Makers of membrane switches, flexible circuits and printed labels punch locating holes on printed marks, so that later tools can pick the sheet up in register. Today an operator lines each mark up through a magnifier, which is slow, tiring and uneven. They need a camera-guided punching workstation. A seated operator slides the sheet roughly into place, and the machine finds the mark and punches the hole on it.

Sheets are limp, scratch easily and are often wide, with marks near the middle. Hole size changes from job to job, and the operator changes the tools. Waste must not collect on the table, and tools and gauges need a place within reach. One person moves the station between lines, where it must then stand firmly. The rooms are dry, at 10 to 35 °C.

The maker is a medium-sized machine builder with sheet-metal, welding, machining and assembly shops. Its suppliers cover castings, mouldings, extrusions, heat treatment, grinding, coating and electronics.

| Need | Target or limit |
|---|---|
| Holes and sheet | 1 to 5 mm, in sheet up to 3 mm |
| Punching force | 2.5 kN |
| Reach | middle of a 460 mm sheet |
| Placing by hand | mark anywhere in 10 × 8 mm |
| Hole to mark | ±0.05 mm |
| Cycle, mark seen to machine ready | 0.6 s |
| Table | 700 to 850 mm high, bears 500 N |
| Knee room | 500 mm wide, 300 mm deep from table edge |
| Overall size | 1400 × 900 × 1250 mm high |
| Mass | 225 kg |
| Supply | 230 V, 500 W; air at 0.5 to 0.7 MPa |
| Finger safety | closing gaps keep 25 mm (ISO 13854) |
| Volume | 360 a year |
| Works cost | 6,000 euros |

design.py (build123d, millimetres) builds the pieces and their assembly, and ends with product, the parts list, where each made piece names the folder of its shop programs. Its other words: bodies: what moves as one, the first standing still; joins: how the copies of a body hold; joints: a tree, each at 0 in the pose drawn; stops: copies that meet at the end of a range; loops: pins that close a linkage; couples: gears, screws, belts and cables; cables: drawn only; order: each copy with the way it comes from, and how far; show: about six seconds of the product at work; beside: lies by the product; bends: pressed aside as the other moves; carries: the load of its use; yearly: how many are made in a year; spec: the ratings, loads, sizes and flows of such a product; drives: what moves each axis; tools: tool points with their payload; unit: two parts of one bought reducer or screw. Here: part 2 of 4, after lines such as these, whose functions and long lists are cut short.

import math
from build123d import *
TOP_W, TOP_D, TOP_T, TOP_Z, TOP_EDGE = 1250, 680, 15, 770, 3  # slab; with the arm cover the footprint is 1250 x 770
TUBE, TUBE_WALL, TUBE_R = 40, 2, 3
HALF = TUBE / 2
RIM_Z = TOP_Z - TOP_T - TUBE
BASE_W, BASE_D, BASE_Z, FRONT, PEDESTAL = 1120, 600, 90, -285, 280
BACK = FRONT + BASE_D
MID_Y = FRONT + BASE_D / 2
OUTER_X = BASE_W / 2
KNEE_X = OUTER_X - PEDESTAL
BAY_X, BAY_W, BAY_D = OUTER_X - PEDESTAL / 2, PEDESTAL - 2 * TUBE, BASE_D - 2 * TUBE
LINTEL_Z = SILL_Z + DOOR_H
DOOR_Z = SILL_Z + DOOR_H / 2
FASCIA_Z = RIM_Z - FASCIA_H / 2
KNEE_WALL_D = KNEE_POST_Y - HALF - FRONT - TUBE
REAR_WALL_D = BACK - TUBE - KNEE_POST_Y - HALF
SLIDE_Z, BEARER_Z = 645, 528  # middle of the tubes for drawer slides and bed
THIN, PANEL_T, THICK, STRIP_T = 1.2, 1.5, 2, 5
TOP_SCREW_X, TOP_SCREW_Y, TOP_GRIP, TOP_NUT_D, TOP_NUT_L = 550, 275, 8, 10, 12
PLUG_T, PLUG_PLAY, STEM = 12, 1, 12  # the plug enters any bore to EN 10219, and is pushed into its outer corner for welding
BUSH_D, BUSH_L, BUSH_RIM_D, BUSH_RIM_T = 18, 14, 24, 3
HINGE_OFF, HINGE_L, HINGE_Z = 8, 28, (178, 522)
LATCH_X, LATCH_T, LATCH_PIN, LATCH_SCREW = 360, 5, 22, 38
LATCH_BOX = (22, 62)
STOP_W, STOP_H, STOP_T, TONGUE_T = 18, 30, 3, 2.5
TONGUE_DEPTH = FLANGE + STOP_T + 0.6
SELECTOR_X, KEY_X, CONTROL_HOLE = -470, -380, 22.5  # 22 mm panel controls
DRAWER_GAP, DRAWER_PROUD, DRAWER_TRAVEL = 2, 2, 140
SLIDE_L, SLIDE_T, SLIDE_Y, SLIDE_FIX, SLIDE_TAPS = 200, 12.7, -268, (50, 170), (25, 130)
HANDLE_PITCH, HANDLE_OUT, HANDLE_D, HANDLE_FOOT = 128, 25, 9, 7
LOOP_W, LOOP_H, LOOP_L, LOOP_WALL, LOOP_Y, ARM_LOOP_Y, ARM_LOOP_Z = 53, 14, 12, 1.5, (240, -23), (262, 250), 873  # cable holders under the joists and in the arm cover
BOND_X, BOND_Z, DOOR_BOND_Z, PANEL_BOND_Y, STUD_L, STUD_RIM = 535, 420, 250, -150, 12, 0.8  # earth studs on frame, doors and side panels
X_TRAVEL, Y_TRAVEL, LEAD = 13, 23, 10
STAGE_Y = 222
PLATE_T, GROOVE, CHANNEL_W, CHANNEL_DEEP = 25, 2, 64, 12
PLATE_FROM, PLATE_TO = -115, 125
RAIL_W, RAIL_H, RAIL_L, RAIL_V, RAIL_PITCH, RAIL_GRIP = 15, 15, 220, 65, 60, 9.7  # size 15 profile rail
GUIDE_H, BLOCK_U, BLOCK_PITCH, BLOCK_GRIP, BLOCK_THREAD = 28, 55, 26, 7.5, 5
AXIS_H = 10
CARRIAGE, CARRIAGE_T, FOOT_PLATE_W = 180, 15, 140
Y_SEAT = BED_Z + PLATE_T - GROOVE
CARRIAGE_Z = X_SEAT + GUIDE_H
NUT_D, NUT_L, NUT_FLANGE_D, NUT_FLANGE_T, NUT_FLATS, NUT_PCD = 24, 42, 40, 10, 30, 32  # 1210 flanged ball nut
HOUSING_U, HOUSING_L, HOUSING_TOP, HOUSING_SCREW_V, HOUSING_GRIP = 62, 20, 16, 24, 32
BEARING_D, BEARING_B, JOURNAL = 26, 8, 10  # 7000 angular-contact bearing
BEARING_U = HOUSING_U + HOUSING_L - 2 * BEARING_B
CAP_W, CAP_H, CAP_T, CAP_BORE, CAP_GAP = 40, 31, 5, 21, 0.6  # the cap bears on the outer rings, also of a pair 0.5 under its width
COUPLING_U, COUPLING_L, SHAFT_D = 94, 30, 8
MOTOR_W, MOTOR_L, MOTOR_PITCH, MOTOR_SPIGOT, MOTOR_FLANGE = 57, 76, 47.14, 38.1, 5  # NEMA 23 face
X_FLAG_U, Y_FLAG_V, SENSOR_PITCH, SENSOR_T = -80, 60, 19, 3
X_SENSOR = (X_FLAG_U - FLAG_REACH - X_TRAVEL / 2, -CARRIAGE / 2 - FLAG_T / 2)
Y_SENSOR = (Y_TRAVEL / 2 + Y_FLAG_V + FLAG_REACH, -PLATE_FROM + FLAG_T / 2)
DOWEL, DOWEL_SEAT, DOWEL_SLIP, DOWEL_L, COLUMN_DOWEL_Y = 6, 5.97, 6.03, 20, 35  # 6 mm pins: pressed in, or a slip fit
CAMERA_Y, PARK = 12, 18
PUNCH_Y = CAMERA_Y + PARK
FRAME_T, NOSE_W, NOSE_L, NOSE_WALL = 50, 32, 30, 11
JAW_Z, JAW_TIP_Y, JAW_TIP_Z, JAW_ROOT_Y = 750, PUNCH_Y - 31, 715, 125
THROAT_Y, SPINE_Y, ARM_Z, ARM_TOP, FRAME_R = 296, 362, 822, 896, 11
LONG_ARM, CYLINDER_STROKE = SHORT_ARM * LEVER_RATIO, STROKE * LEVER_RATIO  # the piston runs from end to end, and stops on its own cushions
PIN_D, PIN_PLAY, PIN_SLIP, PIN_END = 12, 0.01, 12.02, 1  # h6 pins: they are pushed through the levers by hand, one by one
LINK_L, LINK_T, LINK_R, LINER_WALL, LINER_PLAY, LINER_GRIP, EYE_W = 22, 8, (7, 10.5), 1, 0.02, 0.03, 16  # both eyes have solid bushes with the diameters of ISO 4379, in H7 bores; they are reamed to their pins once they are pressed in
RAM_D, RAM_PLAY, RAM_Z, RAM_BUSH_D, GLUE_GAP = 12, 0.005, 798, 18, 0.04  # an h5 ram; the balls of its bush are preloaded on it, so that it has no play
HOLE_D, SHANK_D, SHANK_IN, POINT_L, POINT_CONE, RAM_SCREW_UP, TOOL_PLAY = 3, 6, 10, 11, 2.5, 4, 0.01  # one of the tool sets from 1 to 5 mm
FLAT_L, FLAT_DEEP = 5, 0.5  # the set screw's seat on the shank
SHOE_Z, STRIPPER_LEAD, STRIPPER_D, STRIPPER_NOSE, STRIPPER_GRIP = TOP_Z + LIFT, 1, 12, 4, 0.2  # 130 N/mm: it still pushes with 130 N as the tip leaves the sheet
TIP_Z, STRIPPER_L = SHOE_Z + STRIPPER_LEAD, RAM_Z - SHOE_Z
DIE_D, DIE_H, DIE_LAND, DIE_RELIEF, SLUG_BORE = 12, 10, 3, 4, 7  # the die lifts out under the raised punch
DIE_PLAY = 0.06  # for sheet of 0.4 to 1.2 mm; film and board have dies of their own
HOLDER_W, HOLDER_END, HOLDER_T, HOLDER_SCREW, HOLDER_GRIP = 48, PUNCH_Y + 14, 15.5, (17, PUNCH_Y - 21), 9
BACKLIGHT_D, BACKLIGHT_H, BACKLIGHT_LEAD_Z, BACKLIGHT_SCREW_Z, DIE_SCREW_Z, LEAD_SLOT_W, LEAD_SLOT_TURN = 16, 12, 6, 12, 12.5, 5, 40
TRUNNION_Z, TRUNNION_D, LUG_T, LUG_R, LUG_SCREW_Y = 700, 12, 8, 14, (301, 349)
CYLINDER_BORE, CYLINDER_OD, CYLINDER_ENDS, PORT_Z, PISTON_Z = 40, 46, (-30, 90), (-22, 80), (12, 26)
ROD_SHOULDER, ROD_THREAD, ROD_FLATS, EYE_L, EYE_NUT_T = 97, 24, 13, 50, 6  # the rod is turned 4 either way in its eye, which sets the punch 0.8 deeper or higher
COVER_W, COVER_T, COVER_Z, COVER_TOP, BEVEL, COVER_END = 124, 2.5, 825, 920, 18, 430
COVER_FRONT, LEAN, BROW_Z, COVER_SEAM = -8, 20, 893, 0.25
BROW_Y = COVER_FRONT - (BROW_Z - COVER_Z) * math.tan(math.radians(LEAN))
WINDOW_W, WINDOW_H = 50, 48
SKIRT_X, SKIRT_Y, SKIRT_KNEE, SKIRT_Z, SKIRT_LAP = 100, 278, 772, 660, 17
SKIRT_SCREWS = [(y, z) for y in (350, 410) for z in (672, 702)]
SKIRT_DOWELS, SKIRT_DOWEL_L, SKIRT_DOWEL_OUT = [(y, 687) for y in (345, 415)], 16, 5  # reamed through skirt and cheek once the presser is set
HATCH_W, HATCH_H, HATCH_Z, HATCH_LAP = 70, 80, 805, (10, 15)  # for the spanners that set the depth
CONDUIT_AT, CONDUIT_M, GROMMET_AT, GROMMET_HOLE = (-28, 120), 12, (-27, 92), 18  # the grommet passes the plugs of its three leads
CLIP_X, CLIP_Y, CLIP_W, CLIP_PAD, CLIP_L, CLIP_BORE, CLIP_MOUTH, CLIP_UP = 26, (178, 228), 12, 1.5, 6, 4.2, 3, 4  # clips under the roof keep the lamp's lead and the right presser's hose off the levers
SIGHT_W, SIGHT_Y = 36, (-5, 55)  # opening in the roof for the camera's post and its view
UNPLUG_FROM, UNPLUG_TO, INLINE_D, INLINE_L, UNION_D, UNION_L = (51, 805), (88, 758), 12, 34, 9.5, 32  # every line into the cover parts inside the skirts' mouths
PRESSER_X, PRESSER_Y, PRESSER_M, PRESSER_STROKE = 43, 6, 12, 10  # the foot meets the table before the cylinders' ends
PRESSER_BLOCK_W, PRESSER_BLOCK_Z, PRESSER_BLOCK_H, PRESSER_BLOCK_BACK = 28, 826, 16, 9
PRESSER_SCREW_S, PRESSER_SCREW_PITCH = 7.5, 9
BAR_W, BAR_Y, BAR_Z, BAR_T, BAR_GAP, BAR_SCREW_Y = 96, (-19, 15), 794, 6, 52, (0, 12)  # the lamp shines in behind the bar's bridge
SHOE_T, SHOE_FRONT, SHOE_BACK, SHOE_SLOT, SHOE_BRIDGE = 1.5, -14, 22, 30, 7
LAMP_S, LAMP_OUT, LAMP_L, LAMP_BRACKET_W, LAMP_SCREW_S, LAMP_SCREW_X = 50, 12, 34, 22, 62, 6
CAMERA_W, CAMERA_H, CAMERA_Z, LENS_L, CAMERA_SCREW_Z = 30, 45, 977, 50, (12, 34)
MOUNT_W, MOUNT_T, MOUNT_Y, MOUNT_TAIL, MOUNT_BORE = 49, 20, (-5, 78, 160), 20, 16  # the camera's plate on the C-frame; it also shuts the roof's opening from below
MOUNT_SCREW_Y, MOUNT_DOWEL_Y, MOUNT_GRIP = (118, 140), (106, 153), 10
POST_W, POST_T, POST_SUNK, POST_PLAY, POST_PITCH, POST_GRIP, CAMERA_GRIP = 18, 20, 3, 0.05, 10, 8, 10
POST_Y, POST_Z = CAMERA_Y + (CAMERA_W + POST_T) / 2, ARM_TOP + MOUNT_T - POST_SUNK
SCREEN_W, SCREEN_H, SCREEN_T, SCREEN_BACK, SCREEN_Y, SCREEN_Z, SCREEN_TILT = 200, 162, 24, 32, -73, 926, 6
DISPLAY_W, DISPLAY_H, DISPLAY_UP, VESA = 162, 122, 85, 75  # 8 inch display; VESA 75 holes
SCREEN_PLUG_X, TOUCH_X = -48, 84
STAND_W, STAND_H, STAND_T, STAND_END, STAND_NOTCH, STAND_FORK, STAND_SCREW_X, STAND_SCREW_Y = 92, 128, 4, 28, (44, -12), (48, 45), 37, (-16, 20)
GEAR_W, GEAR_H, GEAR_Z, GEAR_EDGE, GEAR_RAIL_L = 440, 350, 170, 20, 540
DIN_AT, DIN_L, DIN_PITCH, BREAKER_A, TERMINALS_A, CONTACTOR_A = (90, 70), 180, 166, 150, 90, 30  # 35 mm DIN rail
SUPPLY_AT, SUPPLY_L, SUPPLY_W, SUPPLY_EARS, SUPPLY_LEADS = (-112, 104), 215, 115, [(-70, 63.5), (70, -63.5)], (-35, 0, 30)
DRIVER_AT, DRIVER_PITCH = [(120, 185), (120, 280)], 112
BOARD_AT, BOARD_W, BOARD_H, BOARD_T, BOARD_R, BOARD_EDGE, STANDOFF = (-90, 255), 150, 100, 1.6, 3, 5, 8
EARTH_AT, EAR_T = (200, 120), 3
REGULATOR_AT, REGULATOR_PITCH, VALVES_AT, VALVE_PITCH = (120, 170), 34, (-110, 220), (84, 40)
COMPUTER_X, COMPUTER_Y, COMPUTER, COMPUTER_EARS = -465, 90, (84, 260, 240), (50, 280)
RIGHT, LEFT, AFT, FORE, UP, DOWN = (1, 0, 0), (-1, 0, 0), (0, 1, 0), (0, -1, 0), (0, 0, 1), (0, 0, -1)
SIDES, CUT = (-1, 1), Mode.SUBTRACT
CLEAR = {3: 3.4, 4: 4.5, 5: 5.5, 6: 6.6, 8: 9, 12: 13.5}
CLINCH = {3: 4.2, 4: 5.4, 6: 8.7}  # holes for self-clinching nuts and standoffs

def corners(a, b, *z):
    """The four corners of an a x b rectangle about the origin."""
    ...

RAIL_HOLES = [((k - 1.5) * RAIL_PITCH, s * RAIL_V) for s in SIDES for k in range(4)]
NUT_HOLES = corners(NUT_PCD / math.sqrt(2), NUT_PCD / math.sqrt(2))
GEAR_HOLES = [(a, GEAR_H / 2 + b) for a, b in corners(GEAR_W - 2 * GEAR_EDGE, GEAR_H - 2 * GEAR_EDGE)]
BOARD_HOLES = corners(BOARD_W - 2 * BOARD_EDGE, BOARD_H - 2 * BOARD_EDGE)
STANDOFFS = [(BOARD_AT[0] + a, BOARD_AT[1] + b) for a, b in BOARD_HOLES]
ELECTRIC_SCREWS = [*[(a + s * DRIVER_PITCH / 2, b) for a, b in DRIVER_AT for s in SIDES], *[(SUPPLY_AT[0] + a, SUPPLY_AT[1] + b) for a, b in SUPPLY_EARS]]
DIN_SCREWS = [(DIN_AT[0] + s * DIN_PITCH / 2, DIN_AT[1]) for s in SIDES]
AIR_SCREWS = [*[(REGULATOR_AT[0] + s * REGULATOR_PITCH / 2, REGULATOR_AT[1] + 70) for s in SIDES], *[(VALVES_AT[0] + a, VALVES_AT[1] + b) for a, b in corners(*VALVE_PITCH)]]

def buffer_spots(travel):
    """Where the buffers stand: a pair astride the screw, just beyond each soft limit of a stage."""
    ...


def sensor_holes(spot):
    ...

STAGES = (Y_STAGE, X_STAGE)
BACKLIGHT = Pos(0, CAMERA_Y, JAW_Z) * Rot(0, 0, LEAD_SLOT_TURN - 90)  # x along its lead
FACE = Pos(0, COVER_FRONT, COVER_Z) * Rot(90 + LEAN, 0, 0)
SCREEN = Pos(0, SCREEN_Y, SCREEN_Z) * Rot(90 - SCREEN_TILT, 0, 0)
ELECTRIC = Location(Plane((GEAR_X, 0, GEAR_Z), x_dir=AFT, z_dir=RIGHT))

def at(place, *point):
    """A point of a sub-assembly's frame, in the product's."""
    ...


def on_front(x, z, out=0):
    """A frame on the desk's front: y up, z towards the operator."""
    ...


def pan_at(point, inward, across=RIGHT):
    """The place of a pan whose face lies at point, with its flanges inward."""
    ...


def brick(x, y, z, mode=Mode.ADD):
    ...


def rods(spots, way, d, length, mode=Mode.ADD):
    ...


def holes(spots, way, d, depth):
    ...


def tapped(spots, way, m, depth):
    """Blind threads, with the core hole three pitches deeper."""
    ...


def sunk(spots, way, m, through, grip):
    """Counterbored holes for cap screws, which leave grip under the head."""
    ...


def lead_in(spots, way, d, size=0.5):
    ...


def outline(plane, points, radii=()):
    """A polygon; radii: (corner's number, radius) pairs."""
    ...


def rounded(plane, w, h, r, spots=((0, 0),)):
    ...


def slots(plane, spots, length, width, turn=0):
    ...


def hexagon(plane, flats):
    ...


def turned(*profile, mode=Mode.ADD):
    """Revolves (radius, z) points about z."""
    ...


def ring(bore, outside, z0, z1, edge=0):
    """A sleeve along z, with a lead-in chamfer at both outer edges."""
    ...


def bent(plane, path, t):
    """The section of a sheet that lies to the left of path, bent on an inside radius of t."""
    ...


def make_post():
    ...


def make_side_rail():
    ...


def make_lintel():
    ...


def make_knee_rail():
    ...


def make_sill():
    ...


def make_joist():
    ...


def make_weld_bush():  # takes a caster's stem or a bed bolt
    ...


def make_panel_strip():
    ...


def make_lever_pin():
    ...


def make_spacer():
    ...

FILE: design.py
def make_punch():
    with BuildPart() as part:
        r, s, top = HOLE_D / 2, (SHANK_D - TOOL_PLAY) / 2, RAM_Z + SHANK_IN - TIP_Z
        turned((0, 0), (r, 0), (r, POINT_L), (s, POINT_L + POINT_CONE), (s, top - 0.5), (s - 0.5, top), (0, top))
        seat = RAM_Z + RAM_SCREW_UP - TIP_Z
        brick((-s, s), (-s, FLAT_DEEP - SHANK_D / 2), (seat - FLAT_L / 2, seat + FLAT_L / 2), CUT)
    return part.part


def make_die():
    with BuildPart() as part:
        r, s = (HOLE_D + DIE_PLAY) / 2, (DIE_D - TOOL_PLAY) / 2
        turned((r, 0), (r, -DIE_LAND), (DIE_RELIEF / 2, -DIE_LAND), (DIE_RELIEF / 2, -DIE_H), (s - 0.5, -DIE_H), (s, 0.5 - DIE_H), (s, -0.5), (s - 0.5, 0))
    return part.part


def make_die_holder():
    with BuildPart() as part:
        brick((-HOLDER_W / 2, HOLDER_W / 2), (JAW_TIP_Y, HOLDER_END), (0, HOLDER_T))
        holes([(0, PUNCH_Y, 0)], UP, DIE_D, HOLDER_T)
        lead_in([(0, PUNCH_Y, HOLDER_T)], DOWN, DIE_D)
        lead_in([(0, PUNCH_Y, 0)], UP, DIE_D)
        holes([(0, CAMERA_Y, HOLDER_T)], DOWN, BACKLIGHT_D, BACKLIGHT_H)
        with Locations(Pos(0, 0, -JAW_Z) * BACKLIGHT):  # open at the top, so that the lamp drops in with its lead and plug
            brick((0, HOLDER_W), (-LEAD_SLOT_W / 2, LEAD_SLOT_W / 2), (HOLDER_T - BACKLIGHT_H, HOLDER_T), CUT)
        sunk([(s * HOLDER_SCREW[0], HOLDER_SCREW[1], HOLDER_T) for s in SIDES], DOWN, 5, HOLDER_T, HOLDER_GRIP)
        holes([(0, PUNCH_Y, DIE_SCREW_Z)], AFT, 3, HOLDER_END)
        holes([(0, CAMERA_Y, BACKLIGHT_SCREW_Z)], FORE, 3, HOLDER_END)
    return part.part


POST_HOLES = [(0, s * POST_PITCH / 2) for s in SIDES]


def make_camera_plate():
    with BuildPart() as part:
        front, waist, end = MOUNT_Y
        half = [(MOUNT_W / 2, front), (MOUNT_W / 2, waist), (MOUNT_TAIL / 2, waist), (MOUNT_TAIL / 2, end)]
        radii = [(k, 3) for k in (0, 1, 3, 4, 6, 7)] + [(k, FRAME_R) for k in (2, 5)]
        extrude(outline(Plane.XY, half + [(-x, y) for x, y in half[::-1]], radii), MOUNT_T, dir=UP)
        brick((-MOUNT_W, MOUNT_W), [POST_Y + s * (POST_T + POST_PLAY) / 2 for s in SIDES], (MOUNT_T - POST_SUNK, MOUNT_T), CUT)
        holes([(0, CAMERA_Y, 0)], UP, MOUNT_BORE, MOUNT_T)
        sunk([(x, POST_Y + y, 0) for x, y in POST_HOLES], UP, 4, MOUNT_T - POST_SUNK, POST_GRIP)
        sunk([(0, y, MOUNT_T) for y in MOUNT_SCREW_Y], DOWN, 6, MOUNT_T, MOUNT_GRIP)
        holes([(0, y, 0) for y in MOUNT_DOWEL_Y], UP, DOWEL_SLIP, MOUNT_T)
    return part.part


def make_camera_post():
    with BuildPart() as part:
        brick((-POST_W / 2, POST_W / 2), (-POST_T / 2, POST_T / 2), (0, CAMERA_Z + CAMERA_H - POST_Z))
        tapped([(*p, 0) for p in POST_HOLES], UP, 4, 10)
        sunk([(0, POST_T / 2, CAMERA_Z + z - POST_Z) for z in CAMERA_SCREW_Z], FORE, 4, POST_T, CAMERA_GRIP)
    return part.part


# ---------------------------------------------------------------- arm cover and what it carries
def cover_section(inset=0):
    """The cover's bevelled outline, anticlockwise from its right lower edge."""
    x, z, cut = COVER_W / 2 - inset, COVER_TOP - inset, BEVEL - inset * (2 - math.sqrt(2))
    return [(x, COVER_Z), (x, z - cut), (x - cut, z), (cut - x, z), (-x, z - cut), (-x, COVER_Z)]


STAND_HOLES = [(s * STAND_SCREW_X, y) for s in SIDES for y in STAND_SCREW_Y]
HATCH_SCREWS = [(0, HATCH_Z + s * (HATCH_H + HATCH_LAP[1]) / 2) for s in SIDES]
PRESSER_SCREWS = [(s * PRESSER_X + k * PRESSER_SCREW_PITCH / 2, PRESSER_SCREW_S) for s in SIDES for k in SIDES]
LAMP_SCREWS = [(s * LAMP_SCREW_X, LAMP_SCREW_S) for s in SIDES]


def make_arm_cover():  # its origin, and that of the sheets welded to it, lies on the floor under the table's middle
    with BuildPart() as part:
        extrude(bent(Plane.XZ.offset(-BROW_Y), cover_section(), COVER_T), COVER_END - COVER_T - BROW_Y, dir=AFT)
        extrude(outline(Plane.YZ, [(BROW_Y, BROW_Z), (BROW_Y, COVER_Z), (COVER_FRONT, COVER_Z)]), COVER_W, both=True, mode=CUT)
        extrude(rounded(Plane.XY.offset(COVER_TOP), SIGHT_W, SIGHT_Y[1] - SIGHT_Y[0], 4, [(0, sum(SIGHT_Y) / 2)]), -COVER_T, mode=CUT)
        holes([(*CONDUIT_AT, COVER_TOP)], DOWN, CONDUIT_M + 0.3, COVER_T)
        holes([(*GROMMET_AT, COVER_TOP)], DOWN, GROMMET_HOLE, COVER_T)
        holes([(*p, COVER_TOP) for p in STAND_HOLES], DOWN, CLINCH[4], COVER_T)
    return part.part


def make_cover_front():
    with BuildPart() as part:
        inside = cover_section(COVER_T + COVER_SEAM)
        extrude(bent(Plane.YZ, [(BROW_Y, inside[2][1]), (BROW_Y, BROW_Z), (COVER_FRONT, COVER_Z)], COVER_T), inside[0][0], both=True)
        for a, b in (inside[1:3], inside[3:5]):
            corner = (max(a[0], b[0], key=abs), inside[2][1])
            extrude(outline(Plane.XZ, [a, b, corner]), COVER_W, both=True, mode=CUT)
        extrude(rounded(Plane(FACE), WINDOW_W, 2 * WINDOW_H, 2), -COVER_T, mode=CUT)
        inward = tuple(-Plane(FACE).z_dir)
        holes([at(FACE, *p, 0) for p in PRESSER_SCREWS], inward, CLEAR[3], COVER_T)
        holes([at(FACE, *p, 0) for p in LAMP_SCREWS], inward, CLINCH[3], COVER_T)
    return part.part


SKIRT_PATH = [(SKIRT_X, SKIRT_Z), (SKIRT_X, SKIRT_KNEE), (COVER_W / 2 - COVER_T, COVER_Z - 1), (COVER_W / 2 - COVER_T, COVER_Z + SKIRT_LAP)]


def skirt(side):
    with BuildPart() as part:
        extrude(bent(Plane.XZ.offset(-SKIRT_Y), SKIRT_PATH, COVER_T), COVER_END - COVER_T - SKIRT_Y, dir=AFT)
        brick((0, 2 * SKIRT_X), (SKIRT_Y, BACK + 20), (SKIRT_Z, RIM_Z + 3), CUT)
        holes([(SKIRT_X, *p) for p in SKIRT_SCREWS], LEFT, CLEAR[6], COVER_T)
        holes([(SKIRT_X, *p) for p in SKIRT_DOWELS], LEFT, DOWEL_SLIP, COVER_T)
        if side < 0:
            mirror(about=Plane.YZ, mode=Mode.REPLACE)
    return part.part


def make_left_skirt():
    return skirt(-1)


def make_right_skirt():
    return skirt(1)


def make_cover_back():
    with BuildPart() as part:
        half = [(SKIRT_X, RIM_Z + 1), (SKIRT_X, SKIRT_KNEE), (COVER_W / 2, COVER_Z - 4), *cover_section()[1:3]]
        edge = half + [(-x, z) for x, z in half[::-1]]
        extrude(outline(Plane.XZ.offset(-COVER_END), edge, [(k, 2 * COVER_T) for k in range(1, 9)]), COVER_T, dir=FORE)
        extrude(rounded(Plane.XZ.offset(-COVER_END), HATCH_W, HATCH_H, 5, [(0, HATCH_Z)]), COVER_T, dir=FORE, mode=CUT)
        holes([(x, COVER_END, z) for x, z in HATCH_SCREWS], FORE, CLINCH[4], COVER_T)
    return part.part


def make_hatch():
    with BuildPart() as part:
        extrude(rounded(Plane.XY, HATCH_W + 2 * HATCH_LAP[0], HATCH_H + 2 * HATCH_LAP[1], 5), COVER_T)
        holes([(x, z - HATCH_Z, 0) for x, z in HATCH_SCREWS], UP, CLEAR[4], COVER_T)
    return part.part


PRESSER = [Pos(s * PRESSER_X, PRESSER_Y, PRESSER_BLOCK_Z) for s in SIDES]


def make_presser_block():
    with BuildPart() as part:
        slope = math.tan(math.radians(LEAN))
        toe = COVER_FRONT + COVER_T / math.cos(math.radians(LEAN)) - (PRESSER_BLOCK_Z - COVER_Z) * slope - PRESSER_Y
        edge = [(toe, 0), (PRESSER_BLOCK_BACK, 0), (PRESSER_BLOCK_BACK, PRESSER_BLOCK_H), (toe - PRESSER_BLOCK_H * slope, PRESSER_BLOCK_H)]
        extrude(outline(Plane.YZ, edge), PRESSER_BLOCK_W / 2, both=True)
        holes([(0, 0, 0)], UP, PRESSER_M, PRESSER_BLOCK_H)
        tapped([at(PRESSER[1].inverse() * FACE, *p, -COVER_T) for p in PRESSER_SCREWS[2:]], tuple(-Plane(FACE).z_dir), 3, 6.3)
    return part.part


def make_presser_bar():
    with BuildPart() as part:
        x, gap, (front, back) = BAR_W / 2, BAR_GAP / 2, BAR_Y
        edge = [(-x, front), (x, front), (x, back), (gap, back), (gap, front + 5), (-gap, front + 5), (-gap, back), (-x, back)]
        extrude(outline(Plane.XY, edge, [(0, 4), (1, 4), (4, 5.5), (5, 5.5)]), BAR_T, dir=UP)
        holes([(s * PRESSER_X, PRESSER_Y, 0) for s in SIDES], UP, CLEAR[3], BAR_T)
        for s, way in zip(SIDES, (RIGHT, LEFT)):
            tapped([(s * x, y, BAR_T / 2) for y in BAR_SCREW_Y], way, 3, 6)
    return part.part


def make_presser_foot():
    with BuildPart() as part:
        x, top, front = BAR_W / 2 + SHOE_T, BAR_Z + BAR_T - SHOE_Z, SHOE_FRONT
        leg = BAR_SCREW_Y[0] - 4
        extrude(bent(Plane.XZ.offset(-leg), [(-x, top), (-x, 0), (x, 0), (x, top)], SHOE_T), SHOE_BACK - leg, dir=AFT)
        toe = x - 3 * SHOE_T
        extrude(outline(Plane.XY, [(-toe, front), (toe, front), (toe, leg), (-toe, leg)], [(0, 4), (1, 4)]), SHOE_T, dir=UP)
        extrude(outline(Plane.YZ, [(SHOE_BACK, 8), (SHOE_BACK, top), (BAR_SCREW_Y[1] + 4, top)]), x, both=True, mode=CUT)
        extrude(rounded(Plane.XY, SHOE_SLOT, 2 * (SHOE_BACK - front - SHOE_BRIDGE), 4, [(0, SHOE_BACK)]), SHOE_T, mode=CUT)
        holes([(-x, y, top - BAR_T / 2) for y in BAR_SCREW_Y], RIGHT, CLEAR[3], 2 * x)
    return part.part


def make_lamp_bracket():
    with BuildPart() as part:
        extrude(bent(Plane.YZ, [(LAMP_S, LAMP_OUT + 8), (LAMP_S, 0), (LAMP_SCREW_S + 5, 0)], COVER_T), LAMP_BRACKET_W / 2, both=True)
        holes([(*p, 0) for p in LAMP_SCREWS], UP, CLEAR[3], COVER_T)
        holes([(0, LAMP_S, LAMP_OUT)], AFT, CLEAR[6], COVER_T)
    return part.part


VESA_HOLES = [(a, SCREEN_H / 2 + b) for a, b in corners(VESA, VESA)]


def make_screen_stand():
    with BuildPart() as part:
        _, y, z = at(SCREEN, 0, STAND_H, -SCREEN_BACK)
        heel = y - (z - COVER_TOP) * math.tan(math.radians(SCREEN_TILT))
        extrude(bent(Plane.YZ, [(y, z - COVER_TOP), (heel, 0), (STAND_END, 0)], STAND_T), STAND_W / 2, both=True)
        extrude(rounded(Plane.XY, STAND_NOTCH[0], 2 * (STAND_END - STAND_NOTCH[1]), 4, [(0, STAND_END)]), STAND_T, mode=CUT)  # round the camera's line of sight
        extrude(rounded(Plane(Pos(0, 0, -COVER_TOP) * SCREEN).offset(-SCREEN_BACK), STAND_FORK[0], 2 * (STAND_H - STAND_FORK[1]), 4, [(0, STAND_H)]), -STAND_T, mode=CUT)  # room for the camera's travel
        holes([(*p, 0) for p in STAND_HOLES], UP, CLEAR[4], STAND_T)
        holes([at(Pos(0, 0, -COVER_TOP) * SCREEN, *p, -SCREEN_BACK) for p in VESA_HOLES], tuple(-Plane(SCREEN).z_dir), CLEAR[4], STAND_T)
    return part.part


# ---------------------------------------------------------------- plates and board in the pedestals
def gear_plate(nuts, standoffs=(), studs=()):
    with BuildPart() as part:
        extrude(rounded(Plane.XY, GEAR_W, GEAR_H, 5, [(0, GEAR_H / 2)]), -THICK)
        for spots, d in ((GEAR_HOLES, CLEAR[5]), (nuts, CLINCH[4]), (standoffs, CLINCH[3]), (studs, 5)):
            if spots:
                holes([(*p, 0) for p in spots], DOWN, d, THICK)
    return part.part


def make_electric_plate():
    return gear_plate(ELECTRIC_SCREWS + DIN_SCREWS, STANDOFFS, [EARTH_AT])


def make_air_plate():
    return gear_plate(AIR_SCREWS)


def make_motion_board():
    with BuildPart() as part:
        extrude(rounded(Plane.XY, BOARD_W, BOARD_H, BOARD_R), BOARD_T)
        holes([(*p, 0) for p in BOARD_HOLES], UP, 3.2, BOARD_T)
    return part.part


# ---------------------------------------------------------------- standard parts
KEY = {3: 2.5, 4: 3, 5: 4, 6: 5, 8: 6, 12: 10}


def shank(m, length):
    return [(0, -length), (0.39 * m, -length), (m / 2, 0.11 * m - length), (m / 2, 0)]


def cap_screw(m, length):
    r = {3: 5.5, 4: 7, 5: 8.5, 6: 10, 8: 13, 12: 18}[m] / 2
    with BuildPart() as part:
        turned(*shank(m, length), (r, 0), (r, 0.9 * m), (0.9 * r, m), (0, m))
        extrude(hexagon(Plane.XY.offset(m), KEY[m]), -0.55 * m, mode=CUT)
    return part.part


def button_screw(m, length):
    r, high = {3: 5.7, 4: 7.6, 5: 9.5, 6: 10.5}[m] / 2, 0.55 * m
    with BuildPart() as part:
        turned(*shank(m, length), (r, 0), (r, 0.15 * high), (0.8 * r, 0.6 * high), (0.45 * r, high), (0, high))
        extrude(hexagon(Plane.XY.offset(high), {3: 2, 4: 2.5, 5: 3, 6: 4}[m]), -0.6 * high, mode=CUT)
    return part.part


def set_screw(m, length):
    with BuildPart() as part:
        turned(*shank(m, length), (0, 0))
        extrude(hexagon(Plane.XY, m / 2), -0.4 * m, mode=CUT)
    return part.part


def clinch_nut(m):
    outside, high = {3: (6.3, 1.5), 4: (7.9, 2), 6: (11, 4)}[m]
    with BuildPart() as part:
        turned((m / 2, -0.9), (CLINCH[m] / 2, -0.9), (CLINCH[m] / 2, 0), (outside / 2, 0), (outside / 2, high), (m / 2, high))
    return part.part


def make_weld_stud():
    with BuildPart() as part:
        turned((0, 0), (3.25, 0), (3.25, STUD_RIM), (2.5, STUD_RIM), (2.5, STUD_L), (0, STUD_L))
    return part.part


def make_cable_holder():  # its pad lies on z = 0, and the cables run along x
    with BuildPart() as part:
        brick((-LOOP_L / 2, LOOP_L / 2), (-LOOP_W / 2, LOOP_W / 2), (0, LOOP_H))
        extrude(rounded(Plane.YZ, LOOP_W - 2 * LOOP_WALL, LOOP_H - 2 * LOOP_WALL, 2, [(0, LOOP_H / 2)]), LOOP_L, both=True, mode=CUT)
        brick((-LOOP_L, LOOP_L), (-1, 1), (LOOP_H / 2, LOOP_H), CUT)
    return part.part


def make_cable_clip():  # its pad lies on z = 0, and the line runs along x
    with BuildPart() as part:
        brick((-CLIP_W / 2, CLIP_W / 2), (-CLIP_W / 2, CLIP_W / 2), (0, CLIP_PAD))
        rods([(-CLIP_L / 2, 0, CLIP_UP)], RIGHT, CLIP_BORE + 2 * CLIP_PAD, CLIP_L)
        holes([(-CLIP_L / 2, 0, CLIP_UP)], RIGHT, CLIP_BORE, CLIP_L)
        brick((-CLIP_L, CLIP_L), (-CLIP_MOUTH / 2, CLIP_MOUTH / 2), (CLIP_UP, 2 * CLIP_UP), CUT)
    return part.part


def nut(m, flats, high):
    with BuildPart() as part:
        extrude(hexagon(Plane.XY, flats), high)
        holes([(0, 0, 0)], UP, m, high)
    return part.part


def sleeve(bore, outside, length, edge=0):
    with BuildPart() as part:
        ring(bore, outside, 0, length, edge)
    return part.part


def make_pull_dowel():  # ISO 8735; the thread at z = 0 draws it out
    with BuildPart() as part:
        ring(0, DOWEL, 0, SKIRT_DOWEL_L, 0.6)
        holes([(0, 0, 0)], UP, 4, 6)
    return part.part


def make_gland():
    with BuildPart() as part:
        turned((3.5, -8), (8, -8), (8, 0), (7.6, 0), (7.6, 5.5), (10.6, 5.5), (10.6, 19), (7.6, 25), (3.5, 25))
        extrude(hexagon(Plane.XY, 19), 3.5)
        holes([(0, 0, -8)], UP, 7, 33)
    return part.part


def make_grommet():
    with BuildPart() as part:
        r = GROMMET_HOLE / 2
        turned((r - 1.5, 1.5), (r + 2, 1.5), (r + 2, 0), (r, 0), (r, -COVER_T), (r + 1, -COVER_T), (r, -COVER_T - 1.5), (r - 1.5, -COVER_T - 1.5))
    return part.part


def fitting(m, thread, flats, head, bore):
    """A hollow nipple: its thread points to -z, its hose or conduit leaves at +z."""
    with BuildPart() as part:
        extrude(hexagon(Plane.XY, flats), 4)
        rods([(0, 0, -thread)], UP, m, thread)
        rods([(0, 0, 0)], UP, flats - 1, head)
        holes([(0, 0, -thread)], UP, bore, thread + head)
    return part.part


# ---------------------------------------------------------------- bought units of the desk
FOOT_STEM = (24, 115)


def make_levelling_foot():
    with BuildPart() as part:
        low, high = FOOT_STEM
        turned((0, 0), (29, 0), (29, 3), (31, 3), (31, 8), (29, 10), (30, 12), (30, 16), (26, 20), (12, 22), (9, low), (STEM / 2, low), (STEM / 2, high), (0, high))
    return part.part


WHEEL_D, WHEEL_W, WHEEL_HUB, TRAIL = 63, 24, 50, 22
CASTER_TOP = BASE_Z - BUSH_RIM_T


def make_caster_stem():
    with BuildPart() as part:
        turned((0, 72), (21, 72), (23, 75), (21, 80), (0, 80))
        extrude(hexagon(Plane.XY.offset(80), 19), CASTER_TOP - 80)
        rods([(0, 0, CASTER_TOP)], UP, STEM, 15)
    return part.part


def make_caster_fork():
    with BuildPart() as part:
        axle, half = WHEEL_D / 2, WHEEL_W / 2 + 1
        side = [(-24, 72), (-22, 58), (TRAIL - 6, axle - 12), (TRAIL + 10, axle - 6), (TRAIL + 14, 58), (58, 58), (74, 44), (78, 48), (60, 68), (30, 72)]
        extrude(outline(Plane.XZ, side, [(2, 8), (3, 8), (8, 10)]), half + 3, both=True)
        brick((-30, 60), (-half, half), (0, WHEEL_D + 2), CUT)
        rods([(0, 0, 66)], UP, 48, 6)
        rods([(TRAIL, -half - 5, axle)], AFT, 8, 2 * half + 10)
    return part.part


def make_caster_hub():
    return sleeve(8.1, WHEEL_HUB, WHEEL_W, 1)


def make_caster_tyre():
    return sleeve(WHEEL_HUB, WHEEL_D, WHEEL_W, 3)


def hinge_half():
    rods([(0, 0, 0)], UP, 12, HINGE_L)
    extrude(outline(Plane.XY, [(0, 0), (5, -3), (HINGE_OFF, 2), (HINGE_OFF, HINGE_OFF), (2, HINGE_OFF), (-3, 5)]), HINGE_L, dir=UP)


def make_hinge_pin():
    with BuildPart() as part:
        hinge_half()
        turned((0, HINGE_L), (3, HINGE_L), (3, HINGE_L + 17), (2, HINGE_L + 18), (0, HINGE_L + 18))
    return part.part


def make_hinge_socket():
    with BuildPart() as part:
        hinge_half()
        holes([(0, 0, 0)], UP, 6.1, 20)
    return part.part


def make_latch_case():
    with BuildPart() as part:
        extrude(rounded(Plane.XY, 28, 88, 2), LATCH_T)
        extrude(rounded(Plane.XY, *LATCH_BOX, 1), -12)
        holes([(0, LATCH_PIN, -12)], UP, 8.1, 12 + LATCH_T)
        brick((-9, 9), (-32, -14), (1, LATCH_T), CUT)
        holes([(0, s * LATCH_SCREW, 0) for s in SIDES], UP, 3, LATCH_T - 0.5)
    return part.part


def make_latch_button():
    with BuildPart() as part:
        brick((-9, 9), (-32, -14), (1, LATCH_T + 1))
    return part.part


def make_latch_handle():
    with BuildPart() as part:
        extrude(rounded(Plane.XY.offset(LATCH_T + 0.05), 18, 48, 2, [(0, -8)]), 1.5)
        rods([(0, 0, -TONGUE_DEPTH)], UP, 8, TONGUE_DEPTH + LATCH_T + 1)
        rods([(0, 0, -14)], UP, 12, 1.95)
        brick((-3, 3), (-3, 3), (-TONGUE_DEPTH - TONGUE_T + 0.2, -TONGUE_DEPTH))
        holes([(0, 0, -TONGUE_DEPTH - TONGUE_T)], UP, 4, 10)
    return part.part


def make_latch_tongue():
    with BuildPart() as part:
        extrude(slots(Plane.XY, [(12.5, 0)], 39, 14), -TONGUE_T)
        brick((-3.05, 3.05), (-3.05, 3.05), (-TONGUE_T, 0), CUT)
    return part.part


def make_handle():
    with BuildPart() as part:
        half = HANDLE_PITCH / 2
        with BuildLine(Plane.XZ):
            EllipticalCenterArc((0, HANDLE_FOOT), half, HANDLE_OUT - HANDLE_FOOT, start_angle=0, arc_size=180)
        with BuildSketch(Plane.XY.offset(HANDLE_FOOT)):
            with Locations((half, 0)):
                Circle(HANDLE_D / 2)
        sweep()
        rods([(s * half, 0, 0) for s in SIDES], UP, 2 * HANDLE_FOOT, HANDLE_FOOT)
        with Locations(*[(s * half, 0, HANDLE_FOOT) for s in SIDES]):
            Sphere(HANDLE_FOOT)
        holes([(s * half, 0, 0) for s in SIDES], UP, 4, 8)
    return part.part


def make_slide_track():
    with BuildPart() as part:
        brick((0, 10), (0, SLIDE_L + 2), (-17.5, 17.5))
        brick((1.5, 8.5), (0, SLIDE_L), (-14, 14), CUT)
        brick((8.5, 10), (0, SLIDE_L), (-11, 11), CUT)
        brick((1.5, 4.3), (0, 10), (5, 9))
        holes([(0, y, 0) for y in SLIDE_FIX], RIGHT, CLEAR[4], 1.5)
    return part.part


def make_slide_runner():
    with BuildPart() as part:
        brick((1.55, 8.45), (0, SLIDE_L), (-13.95, 13.95))
        brick((1.55, 4.5), (0, SLIDE_L), (-10, 10), CUT)
        brick((8, SLIDE_T), (0, SLIDE_L), (-10.5, 10.5))
        brick((1.7, 4.5), (DRAWER_TRAVEL + 10, DRAWER_TRAVEL + 20), (5, 9))
        holes([(4.5, y, 0) for y in SLIDE_FIX], RIGHT, 9, SLIDE_T)
        holes([(4.5, y, 0) for y in SLIDE_TAPS], RIGHT, 4, SLIDE_T)
    return part.part


SWITCH_L, SHROUD_L = 48, 12


def make_switch_body():
    with BuildPart() as part:
        turned((0, -SWITCH_L), (10, -SWITCH_L), (10, -14), (11, -14), (11, 0), (15, 0), (15, 7), (13.5, 9), (0, 9))
    return part.part


def make_shroud():  # pushed over the key switch's terminals
    with BuildPart() as part:
        end = -SWITCH_L - SHROUD_L
        turned((0, end), (11.5, end), (11.5, -16), (9.9, -16), (9.9, end + 1.5), (0, end + 1.5))
        holes([(s * 4, 0, end) for s in SIDES], UP, 5.2, 1.5)
    return part.part


def make_selector_knob():
    with BuildPart() as part:
        turned((0, 9), (12, 9), (11.5, 15), (0, 15))
        extrude(rounded(Plane.XY.offset(15), 7, 27, 3), 13)
    return part.part


def make_key_barrel():
    with BuildPart() as part:
        turned((0, 9), (12, 9), (11.5, 18), (0, 18))
    return part.part


def make_key():
    with BuildPart() as part:
        extrude(outline(Plane.XZ, [(-4, 18), (4, 18), (11, 25), (9, 38), (-9, 38), (-11, 25)], [(3, 5), (4, 5)]), 1.2, both=True)
    return part.part


def make_stop_knob():
    with BuildPart() as part:
        turned((0, 9), (12, 9), (11, 16), (0, 16))
        extrude(rounded(Plane.XY.offset(16), 26, 26, 7), 12)
        fillet(part.edges().group_by(Axis.Z)[-1], 3)
    return part.part


# ---------------------------------------------------------------- bought units of stages and head
RAIL_SECTION = [(7.5, 0), (7.5, 4.5), (5.5, 6.5), (5.5, 8.5), (7.5, 10.5), (7.5, RAIL_H)]


def make_guide_rail():
    with BuildPart() as part:
        extrude(outline(Plane.YZ, RAIL_SECTION + [(-v, z) for v, z in RAIL_SECTION[::-1]]), RAIL_L / 2, both=True)
        spots = [(u, 0, RAIL_H) for u, v in RAIL_HOLES if v > 0]
        holes(spots, DOWN, CLEAR[4], RAIL_H)
        holes(spots, DOWN, 7.5, RAIL_H - RAIL_GRIP)
    return part.part

def make_guide_block():
    with BuildPart() as part:
        brick((-19.7, 19.7), (-17, 17), (4.3, GUIDE_H))
        brick((-30.7, 30.7), (-16.5, 16.5), (4.5, GUIDE_H - 1))  # ball returns and wipers
        way = [(v + 0.03, z + 0.03 * (z == RAIL_H)) for v, z in RAIL_SECTION]
        extrude(outline(Plane.YZ, way + [(-v, z) for v, z in way[::-1]]), RAIL_L, both=True, mode=CUT)
        holes(corners(BLOCK_PITCH, BLOCK_PITCH, GUIDE_H), DOWN, 4, BLOCK_THREAD)
    return part.part


SCREW_END, LOCK_NUT_U = -35, HOUSING_U + HOUSING_L


def make_ball_screw():
    with BuildPart() as part:
        end, step = COUPLING_U + COUPLING_L / 2 - 1, COUPLING_U - 0.5
        turned((0, SCREW_END), (5, SCREW_END), (6, SCREW_END + 1), (6, HOUSING_U), (7, HOUSING_U), (7, BEARING_U), (JOURNAL / 2, BEARING_U), (JOURNAL / 2, step),
               (SHAFT_D / 2, step), (SHAFT_D / 2, end - 0.5), (SHAFT_D / 2 - 0.5, end), (0, end))
    return part.part


def make_ball_nut():
    with BuildPart() as part:
        rods([(-NUT_FLANGE_T, 0, 0)], RIGHT, NUT_FLANGE_D, NUT_FLANGE_T)
        brick((-NUT_FLANGE_T, 0), (-NUT_FLANGE_D, NUT_FLANGE_D), (-NUT_FLATS / 2, NUT_FLATS / 2), Mode.INTERSECT)
        rods([(0, 0, 0)], RIGHT, NUT_D - 0.03, NUT_L - NUT_FLANGE_T)
        holes([(-NUT_FLANGE_T, 0, 0)], RIGHT, 12.06, NUT_L)
        holes([(0, *p) for p in NUT_HOLES], LEFT, CLEAR[4], NUT_FLANGE_T)
    return part.part


def make_lock_nut():
    with BuildPart() as part:
        rods([(0, 0, 0)], UP, 14.5, CAP_T + 0.5)
        extrude(hexagon(Plane.XY.offset(CAP_T + 0.5), 16), 5.5)
        holes([(0, 0, 0)], UP, JOURNAL, COUPLING_L)
    return part.part


def make_coupling():
    with BuildPart() as part:
        ring(SHAFT_D, 25, 0, COUPLING_L, 0.5)
        for z in (10, 18):
            turned((9, z), (13, z), (13, z + 2), (9, z + 2), mode=CUT)
        for z, s in ((0, 1), (COUPLING_L - 9, -1)):  # the slits and screw seats of its two clamps
            brick((0, s * 13), (-0.5, 0.5), (z, z + 9), CUT)
            holes([(s * 8, 4, z + 4.5)], AFT, 6, 10)
    return part.part


MOTOR_SOCKET = (MOTOR_L - 9, -MOTOR_W / 2 - 6, 0)


def make_motor_case():
    with BuildPart() as part:
        extrude(rounded(Plane.YZ, MOTOR_W, MOTOR_W, 4), MOTOR_L)
        extrude(rounded(Plane.YZ.offset(MOTOR_FLANGE), 20, 20, 5, corners(MOTOR_W, MOTOR_W)), MOTOR_L, mode=CUT)
        rods([(0, 0, 0)], LEFT, MOTOR_SPIGOT, 1.6)
        brick((MOTOR_SOCKET[0] - 6, MOTOR_SOCKET[0] + 6), (MOTOR_SOCKET[1], 0), (-8, 8))
        holes([(0, *p) for p in corners(MOTOR_PITCH, MOTOR_PITCH)], RIGHT, 5, MOTOR_FLANGE)
        holes([(-2, 0, 0)], RIGHT, SHAFT_D + 0.06, MOTOR_L)
        holes([(10, 0, 0)], RIGHT, 30.2, MOTOR_L - 22)
    return part.part


def make_motor_rotor():
    with BuildPart() as part:
        rods([(-21, 0, 0)], RIGHT, SHAFT_D, MOTOR_L + 17)
        rods([(10.05, 0, 0)], RIGHT, 30, MOTOR_L - 22.1)
    return part.part


def make_home_sensor():
    with BuildPart() as part:
        brick((-3.5, 3.5), (-13, 13), (0, SENSOR_T))
        brick((-3.5, 3.5), (-6.5, 6.5), (0, 14))
        brick((-3.5, 3.5), (-2.5, 2.5), (5, 14), CUT)
        holes([(*p, 0) for p in sensor_holes((0, 0))], UP, 3.2, SENSOR_T)
    return part.part


PORT_OUT = 36


def make_cylinder_barrel():
    with BuildPart() as part:
        low, high = CYLINDER_ENDS
        ring(0, CYLINDER_OD, low, high, 1)
        half = FRAME_T / 2 - 0.1
        extrude(rounded(Plane.XY, 2 * half, 2 * half, 4), 10, both=True)
        rods([(-half - LUG_T - 1, 0, 0)], RIGHT, TRUNNION_D - 0.05, 2 * (half + LUG_T + 1))
        rods([(0, 0, z) for z in PORT_Z], LEFT, 13, PORT_OUT)  # push-in fittings with speed controllers
        holes([(0, 0, PISTON_Z[0])], UP, CYLINDER_BORE, PISTON_Z[1] - PISTON_Z[0] + CYLINDER_STROKE)
        holes([(0, 0, PISTON_Z[0])], UP, 16.06, high)
    return part.part


def make_cylinder_rod():
    with BuildPart() as part:
        r, (low, high), end = CYLINDER_BORE / 2 - 0.03, PISTON_Z, ROD_SHOULDER + ROD_THREAD
        turned((0, low), (r, low), (r, high), (8, high), (8, ROD_SHOULDER), (6, ROD_SHOULDER), (6, end), (0, end))
        for s in SIDES:
            brick((s * ROD_FLATS / 2, s * ROD_FLATS), (-8, 8), (CYLINDER_ENDS[1] + 0.5, ROD_SHOULDER), CUT)
    return part.part


def make_stripper():  # it bears on the ram's face, and grips the punch's shank
    with BuildPart() as part:
        r, bore, hole = STRIPPER_D / 2, (SHANK_D - STRIPPER_GRIP) / 2, HOLE_D / 2
        turned((hole, 0), (r - 0.5, 0), (r, 0.5), (r, STRIPPER_L), (bore, STRIPPER_L), (bore, STRIPPER_NOSE), (hole, STRIPPER_NOSE))
    return part.part


def liner(pin):
    """A self-lubricating bronze bush, as it sits in the link."""
    with BuildPart() as part:
        ring(pin + LINER_PLAY, pin + 2 * LINER_WALL + LINER_GRIP, -LINK_T / 2, LINK_T / 2, 0.3)
    return part.part


def make_rod_eye():
    with BuildPart() as part:
        rods([(-6, 0, 0)], RIGHT, 32, 12)
        rods([(-EYE_W / 2, 0, 0)], RIGHT, 16, EYE_W)
        turned((0, -EYE_L), (9.5, -EYE_L), (9.5, -24), (5.5, -12), (0, -12))
        holes([(-EYE_W / 2, 0, 0)], RIGHT, PIN_D, EYE_W)
        holes([(0, 0, -EYE_L)], UP, 12, 22)
    return part.part


REED_OUT = CYLINDER_OD / 2 + 9


def make_reed_switch():
    with BuildPart() as part:
        rods([(0, 0, -4)], UP, CYLINDER_OD + 1.6, 8)
        brick((0, REED_OUT), (-4, 4), (-7, 17))
        holes([(0, 0, -7)], UP, CYLINDER_OD, 24)
        brick((-CYLINDER_OD, 0), (-8, 8), (-12, 12), CUT)  # the clip's mouth
    return part.part


PRESSER_TOP = PRESSER_BLOCK_H + PRESSER_STROKE + 6


def make_presser_cylinder():
    with BuildPart() as part:
        rods([(0, 0, 0)], UP, PRESSER_M, PRESSER_BLOCK_H)
        extrude(hexagon(Plane.XY.offset(PRESSER_BLOCK_H), 14), 5)
        rods([(0, 0, PRESSER_BLOCK_H)], UP, 9, PRESSER_TOP - PRESSER_BLOCK_H)
        holes([(0, 0, 0)], UP, 5.06, 10)
        holes([(0, 0, 8)], UP, 8, PRESSER_STROKE + 4)
    return part.part


def make_presser_rod():
    with BuildPart() as part:
        end = BAR_Z + BAR_T - PRESSER_BLOCK_Z
        turned((0, end), (2.5, end), (2.5, 8 + PRESSER_STROKE), (3.97, 8 + PRESSER_STROKE), (3.97, 12 + PRESSER_STROKE), (0, 12 + PRESSER_STROKE))
        holes([(0, 0, end)], UP, 3, 8)
    return part.part


def make_spot_lamp():
    with BuildPart() as part:
        turned((0, -LAMP_L + 2), (4.5, -LAMP_L + 2), (5, -LAMP_L), (6, -LAMP_L), (7, -LAMP_L + 8), (7, 0), (3, 0), (3, 7), (0, 7))
    return part.part


CAMERA_TOP = CAMERA_H + 24


def make_camera():
    with BuildPart() as part:
        extrude(rounded(Plane.XY, CAMERA_W, CAMERA_W, 2), CAMERA_H)
        rods([(0, 0, CAMERA_H)], UP, 12, CAMERA_TOP - CAMERA_H)  # video and supply plug
        holes([(0, 0, 0)], UP, 25.4, 5)  # C-mount, 1 inch x 32
        holes([(0, CAMERA_W / 2, z) for z in CAMERA_SCREW_Z], FORE, 4, 7)
    return part.part


def make_lens():
    with BuildPart() as part:
        turned((0, 3 - LENS_L), (8, 3 - LENS_L), (9, -LENS_L), (12, -LENS_L), (12, -36), (14, -36), (14, -24), (13, -24), (13, -14), (14, -14), (14, 0), (12.7, 0), (12.7, 4), (0, 4))
    return part.part


SOCKET_UP, SOCKET_DOWN, SOCKET_LEAD = 9, 15, 11


def make_conduit_socket():  # the conduit's plug screws on above the roof, and an angled plug below it
    with BuildPart() as part:
        extrude(hexagon(Plane.XY, 15), 3)
        rods([(0, 0, 0)], UP, CONDUIT_M, SOCKET_UP)
        rods([(0, 0, 0)], DOWN, CONDUIT_M, 7)
        rods([(0, 0, 0)], DOWN, 10, SOCKET_DOWN)
    return part.part


def inline(d, length, bore=0):
    """A plug and its socket in a lead, or a union in a hose, along z about its middle."""
    with BuildPart() as part:
        ring(bore, d, -length / 2, length / 2, 1)
        turned((d / 2 - 1, -1), (d, -1), (d, 1), (d / 2 - 1, 1), mode=CUT)
    return part.part


SCREEN_PLUG = (SCREEN_PLUG_X, -22, -SCREEN_T / 2)


def make_screen_case():
    with BuildPart() as part:
        extrude(rounded(Plane.XY, SCREEN_W, SCREEN_H, 4, [(0, SCREEN_H / 2)]), -SCREEN_T)
        chamfer(part.edges().group_by(Axis.Z)[-1], 1.5)
        extrude(rounded(Plane.XY.offset(-SCREEN_T), SCREEN_W - 16, SCREEN_H - 26, 8, [(0, SCREEN_H / 2)]), SCREEN_T - SCREEN_BACK)
        extrude(rounded(Plane.XY, DISPLAY_W, DISPLAY_H, 1, [(0, DISPLAY_UP)]), -2, mode=CUT)
        extrude(rounded(Plane.XY.offset(-2), DISPLAY_W + 8, DISPLAY_H + 8, 2, [(0, DISPLAY_UP)]), -3, mode=CUT)
        rods([(k * 16, 12, 0) for k in range(-3, 4)], UP, 5, 1)  # keys
        brick((-14, 14), (-4, 0), (-SCREEN_T + 4, -4))  # tripod boss
        rods([SCREEN_PLUG], AFT, 13, -SCREEN_PLUG[1])  # plug of the video and supply lead
        holes([(*p, -SCREEN_BACK) for p in VESA_HOLES], UP, 4, 8)
    return part.part


def make_display():
    with BuildPart() as part:
        extrude(rounded(Plane.XY.offset(-5), DISPLAY_W + 5, DISPLAY_H + 5, 1, [(0, DISPLAY_UP)]), 3)
    return part.part


# ---------------------------------------------------------------- bought units in the pedestals
DIN_H, MODULE_H, TERMINAL_H, SUPPLY_H, DRIVER_H = 7.5, 60, 40, 50, 33


def make_din_rail():
    with BuildPart() as part:
        hat = [(-17.5, DIN_H - 1), (-13.5, DIN_H - 1), (-13.5, 0), (13.5, 0), (13.5, DIN_H - 1), (17.5, DIN_H - 1), (17.5, DIN_H), (12.5, DIN_H), (12.5, 1), (-12.5, 1), (-12.5, DIN_H), (-17.5, DIN_H)]
        extrude(outline(Plane.YZ, hat), DIN_L / 2, both=True)
        holes([(s * DIN_PITCH / 2, 0, 0) for s in SIDES], UP, CLEAR[4], 1)
    return part.part


def din_module(w, h, high, toggle=False):
    with BuildPart() as part:
        brick((-w / 2, w / 2), (-h / 2, h / 2), (4, high))
        brick((-w / 2, w / 2), (-12, 12), (high, high + 10))
        if toggle:
            brick((-w / 2 + 3, w / 2 - 3), (0, 7), (high + 10, high + 20))
        brick((-w, w), (-17.5, 17.5), (DIN_H - 1, DIN_H), CUT)
        brick((-w, w), (-16, 16), (0, DIN_H), CUT)
    return part.part


def make_power_supply():
    with BuildPart() as part:
        a, b = SUPPLY_L / 2, SUPPLY_W / 2
        brick((-a, a - 20), (-b, b), (0, SUPPLY_H))
        brick((a - 20, a), (-b, b), (0, SUPPLY_H - 10))  # the terminals' cover, with a hole for each lead
        holes([(a - 10, y, SUPPLY_H / 2) for y in SUPPLY_LEADS], UP, 7, SUPPLY_H)
        extrude(rounded(Plane.XY, 14, 18, 3, SUPPLY_EARS), EAR_T)
        holes([(*p, 0) for p in SUPPLY_EARS], UP, CLEAR[4], EAR_T)
        extrude(slots(Plane.XY.offset(SUPPLY_H), [(k * 12 - 10, 0) for k in range(-5, 6)], 70, 4, 90), -1, mode=CUT)
    return part.part


def make_stepper_driver():
    with BuildPart() as part:
        brick((-61, 61), (-38, 30), (0, EAR_T))
        brick((-50, 50), (-38, 26), (0, DRIVER_H))
        for x in (-46, -10, 14):  # plugs for signals, supply and motor
            brick((x, x + (20 if x == -10 else 32)), (26, 38), (DRIVER_H - 15, DRIVER_H))
        holes([(s * DRIVER_PITCH / 2, 0, 0) for s in SIDES], UP, CLEAR[4], EAR_T)
    return part.part


REGULATOR_OUT, VALVE_H, PUNCH_PORTS, PRESSER_PORTS = 28, 55, (-14, 10), (-7, 3)


def make_filter_regulator():
    with BuildPart() as part:
        brick((-25, 25), (0, 80), (0, EAR_T))
        brick((-20, 20), (-20, 20), (0, 48))
        rods([(0, 20, REGULATOR_OUT)], AFT, 30, 40)  # knob
        rods([(0, -20, REGULATOR_OUT)], FORE, 34, 65)  # bowl
        rods([(0, 0, 48)], UP, 40, 22)  # gauge
        rods([(-38, 0, REGULATOR_OUT)], RIGHT, 15, 76)  # G1/4 push-in fittings
        holes([(a - REGULATOR_AT[0], b - REGULATOR_AT[1], 0) for a, b in AIR_SCREWS[:2]], UP, CLEAR[4], EAR_T)
    return part.part


def make_valve_island():
    with BuildPart() as part:
        brick((-49, 49), (-28, 28), (0, EAR_T))
        brick((-34, 34), (-28, 28), (0, 22))
        for s in SIDES:
            brick((s * 4, s * 26), (-34, 30), (22, VALVE_H - 10))
            brick((s * 4, s * 26), (30, 62), (20, VALVE_H))  # coil with its plug
        rods([(-15, y, VALVE_H - 10) for y in PUNCH_PORTS], UP, 13, 10)
        rods([(15, sum(PRESSER_PORTS) / 2, VALVE_H - 10)], UP, 10, 4)  # the 3/2 valve's one outlet, with a Y fitting
        extrude(slots(Plane.XY.offset(VALVE_H - 6), [(15, sum(PRESSER_PORTS) / 2)], 21, 11, 90), 6)
        rods([(34, 0, 12)], RIGHT, 15, 18)
        rods([(-34, 0, 12)], LEFT, 14, 26)  # silencer
        holes(corners(*VALVE_PITCH, 0), UP, CLEAR[4], EAR_T)
    return part.part


def make_computer():
    with BuildPart() as part:
        w, d, h = COMPUTER
        brick((-w / 2, w / 2), (-d / 2, d / 2), (0, h))
        brick((-w / 2, w / 2), (-d / 2 - 20, d / 2 + 20), (0, EAR_T))
        extrude(slots(Plane.YZ.offset(-w / 2), [(0, 30 + k * 15) for k in range(13)], d - 40, 7), 5, dir=RIGHT, mode=CUT)  # cooling ribs
        for k in range(5):  # sockets
            brick((-8, 8), (k * 40 - 92, k * 40 - 68), (h, h + 8))
        holes(corners(*COMPUTER_EARS, 0), UP, CLEAR[4], EAR_T)
    return part.part


def make_mains_plug():
    with BuildPart() as part:
        extrude(outline(Plane.XY, [(0, -6), (0, 6), (-18, 17), (-38, 17), (-38, -17), (-18, -17)]), 11, both=True)
        for y, z in ((-8, -4), (8, -4), (0, 5)):
            brick((-56, -38), (y - 0.75, y + 0.75), (z - 3, z + 3))
    return part.part


def make_hose_plug():
    with BuildPart() as part:
        rods([(0, 0, 0)], LEFT, 16, 26)
        rods([(0, 0, 0)], LEFT, 11, 44)
        holes([(0, 0, 0)], LEFT, 6, 44)
    return part.part


ALONG_X, ALONG_Y, UPRIGHT, FLIP = Rot(0, 90, 0), Rot(0, 0, 90), Rot(0, -90, 0), Rot(180, 0, 0)
INNER_X, POST_X = KNEE_X + HALF, OUTER_X - HALF
KNEE_WALL_Y, REAR_WALL_Y = FRONT + TUBE + KNEE_WALL_D / 2, BACK - TUBE - REAR_WALL_D / 2
CONTROLS = [on_front(x, FASCIA_Z) for x in (SELECTOR_X, KEY_X, BAY_X)]
LATCHES = [on_front(s * LATCH_X, DOOR_Z) for s in SIDES]
SLIDES = [Pos(-KNEE_X, SLIDE_Y, SLIDE_Z), Pos(KNEE_X, SLIDE_Y, SLIDE_Z) * Rot(0, 180, 0)]
PANELS = [Location(Plane((s * (OUTER_X - PANEL_T), MID_Y, 0), x_dir=(0, s, 0), z_dir=(s, 0, 0))) for s in SIDES]
FLAGS = [Pos(PLATE_FROM, STAGE_Y + Y_FLAG_V, Y_SEAT + GUIDE_H) * Rot(0, 0, -90), Pos(X_FLAG_U, STAGE_Y - CARRIAGE / 2, CARRIAGE_Z)]
SENSORS = [stage * Pos(*spot, GROOVE) for stage, spot in zip(STAGES, (Y_SENSOR, X_SENSOR))]
BUFFERS = [stage * Pos(*p, -CHANNEL_DEEP) for stage, travel in zip(STAGES, (Y_TRAVEL, X_TRAVEL)) for p in buffer_spots(travel)]
LAMP = FACE * Pos(0, LAMP_S, LAMP_OUT) * Rot(-90, 0, 0)
BOARD = ELECTRIC * Pos(*BOARD_AT, STANDOFF - THICK)
TOP_SEATS = corners(2 * TOP_SCREW_X, 2 * TOP_SCREW_Y, TOP_Z - TOP_T + TOP_GRIP)
STUDS = [place for s in SIDES for place in (pan_at((s * BOND_X, FRONT + TUBE, BOND_Z), AFT), pan_at((s * BAY_X, FRONT + THIN, DOOR_BOND_Z), AFT),
                                            pan_at((s * (OUTER_X - PANEL_T), PANEL_BOND_Y, BOND_Z), (-s, 0, 0), AFT))]
LUGS = [ELECTRIC * Pos(*EARTH_AT, 0), *[place * Pos(0, 0, STUD_RIM) for place in STUDS]]


def unplugged(s, y):
    """The frame of an in-line plug, half way down a skirt's slope, with z along its line."""
    high, low = (Vector(s * x, y, z) for x, z in (UNPLUG_FROM, UNPLUG_TO))
    return Location(Plane((high + low) / 2, x_dir=AFT, z_dir=low - high))


def on_axes(u, frames=STAGES):
    """The point u along the screw of each stage."""
    return [frame * Pos(u, 0, AXIS_H) for frame in frames]


if __name__ == "__main__":
    post, side_rail, sill, lintel, joist, bush, strip = make_post(), make_side_rail(), make_sill(), make_lintel(), make_joist(), make_weld_bush(), make_panel_strip()
    rail, block, lever_pin, spacer, dowel = make_guide_rail(), make_guide_block(), make_lever_pin(), make_spacer(), sleeve(0, DOWEL, DOWEL_L, 0.6)
    m3x6, m3x8, m4x8, m4x16, m5x16, m8x20 = button_screw(3, 6), button_screw(3, 8), button_screw(4, 8), cap_screw(4, 16), cap_screw(5, 16), cap_screw(8, 20)
    m4x12, m5x8, clinch = cap_screw(4, 12), button_screw(5, 8), clinch_nut(4)
    m4x6, m4x10, inner_ring, outer_ring = button_screw(4, 6), button_screw(4, 10), sleeve(JOURNAL, 15.1, BEARING_B), sleeve(15.2, BEARING_D, BEARING_B, 0.3)
    assembly = Compound(children=[
        *[Pos(s * x, y, (BASE_Z + RIM_Z) / 2) * UPRIGHT * post for s in SIDES for x in (POST_X, INNER_X) for y in (FRONT + HALF, BACK - HALF)],  # Post
        *[Pos(s * x, MID_Y, BASE_Z + HALF) * ALONG_Y * side_rail for s in SIDES for x in (POST_X, INNER_X)],  # Side rail
        *[Pos(s * BAY_X, y, BASE_Z + HALF) * Rot(0, 0, 90 - 90 * s) * sill for y in (FRONT + HALF, BACK - HALF) for s in SIDES],  # Sill
        *[Pos(s * BAY_X, FRONT + HALF, LINTEL_Z + HALF) * lintel for s in SIDES],  # Lintel
        Pos(0, FRONT + HALF, LINTEL_Z + HALF) * make_knee_rail(),  # Knee rail
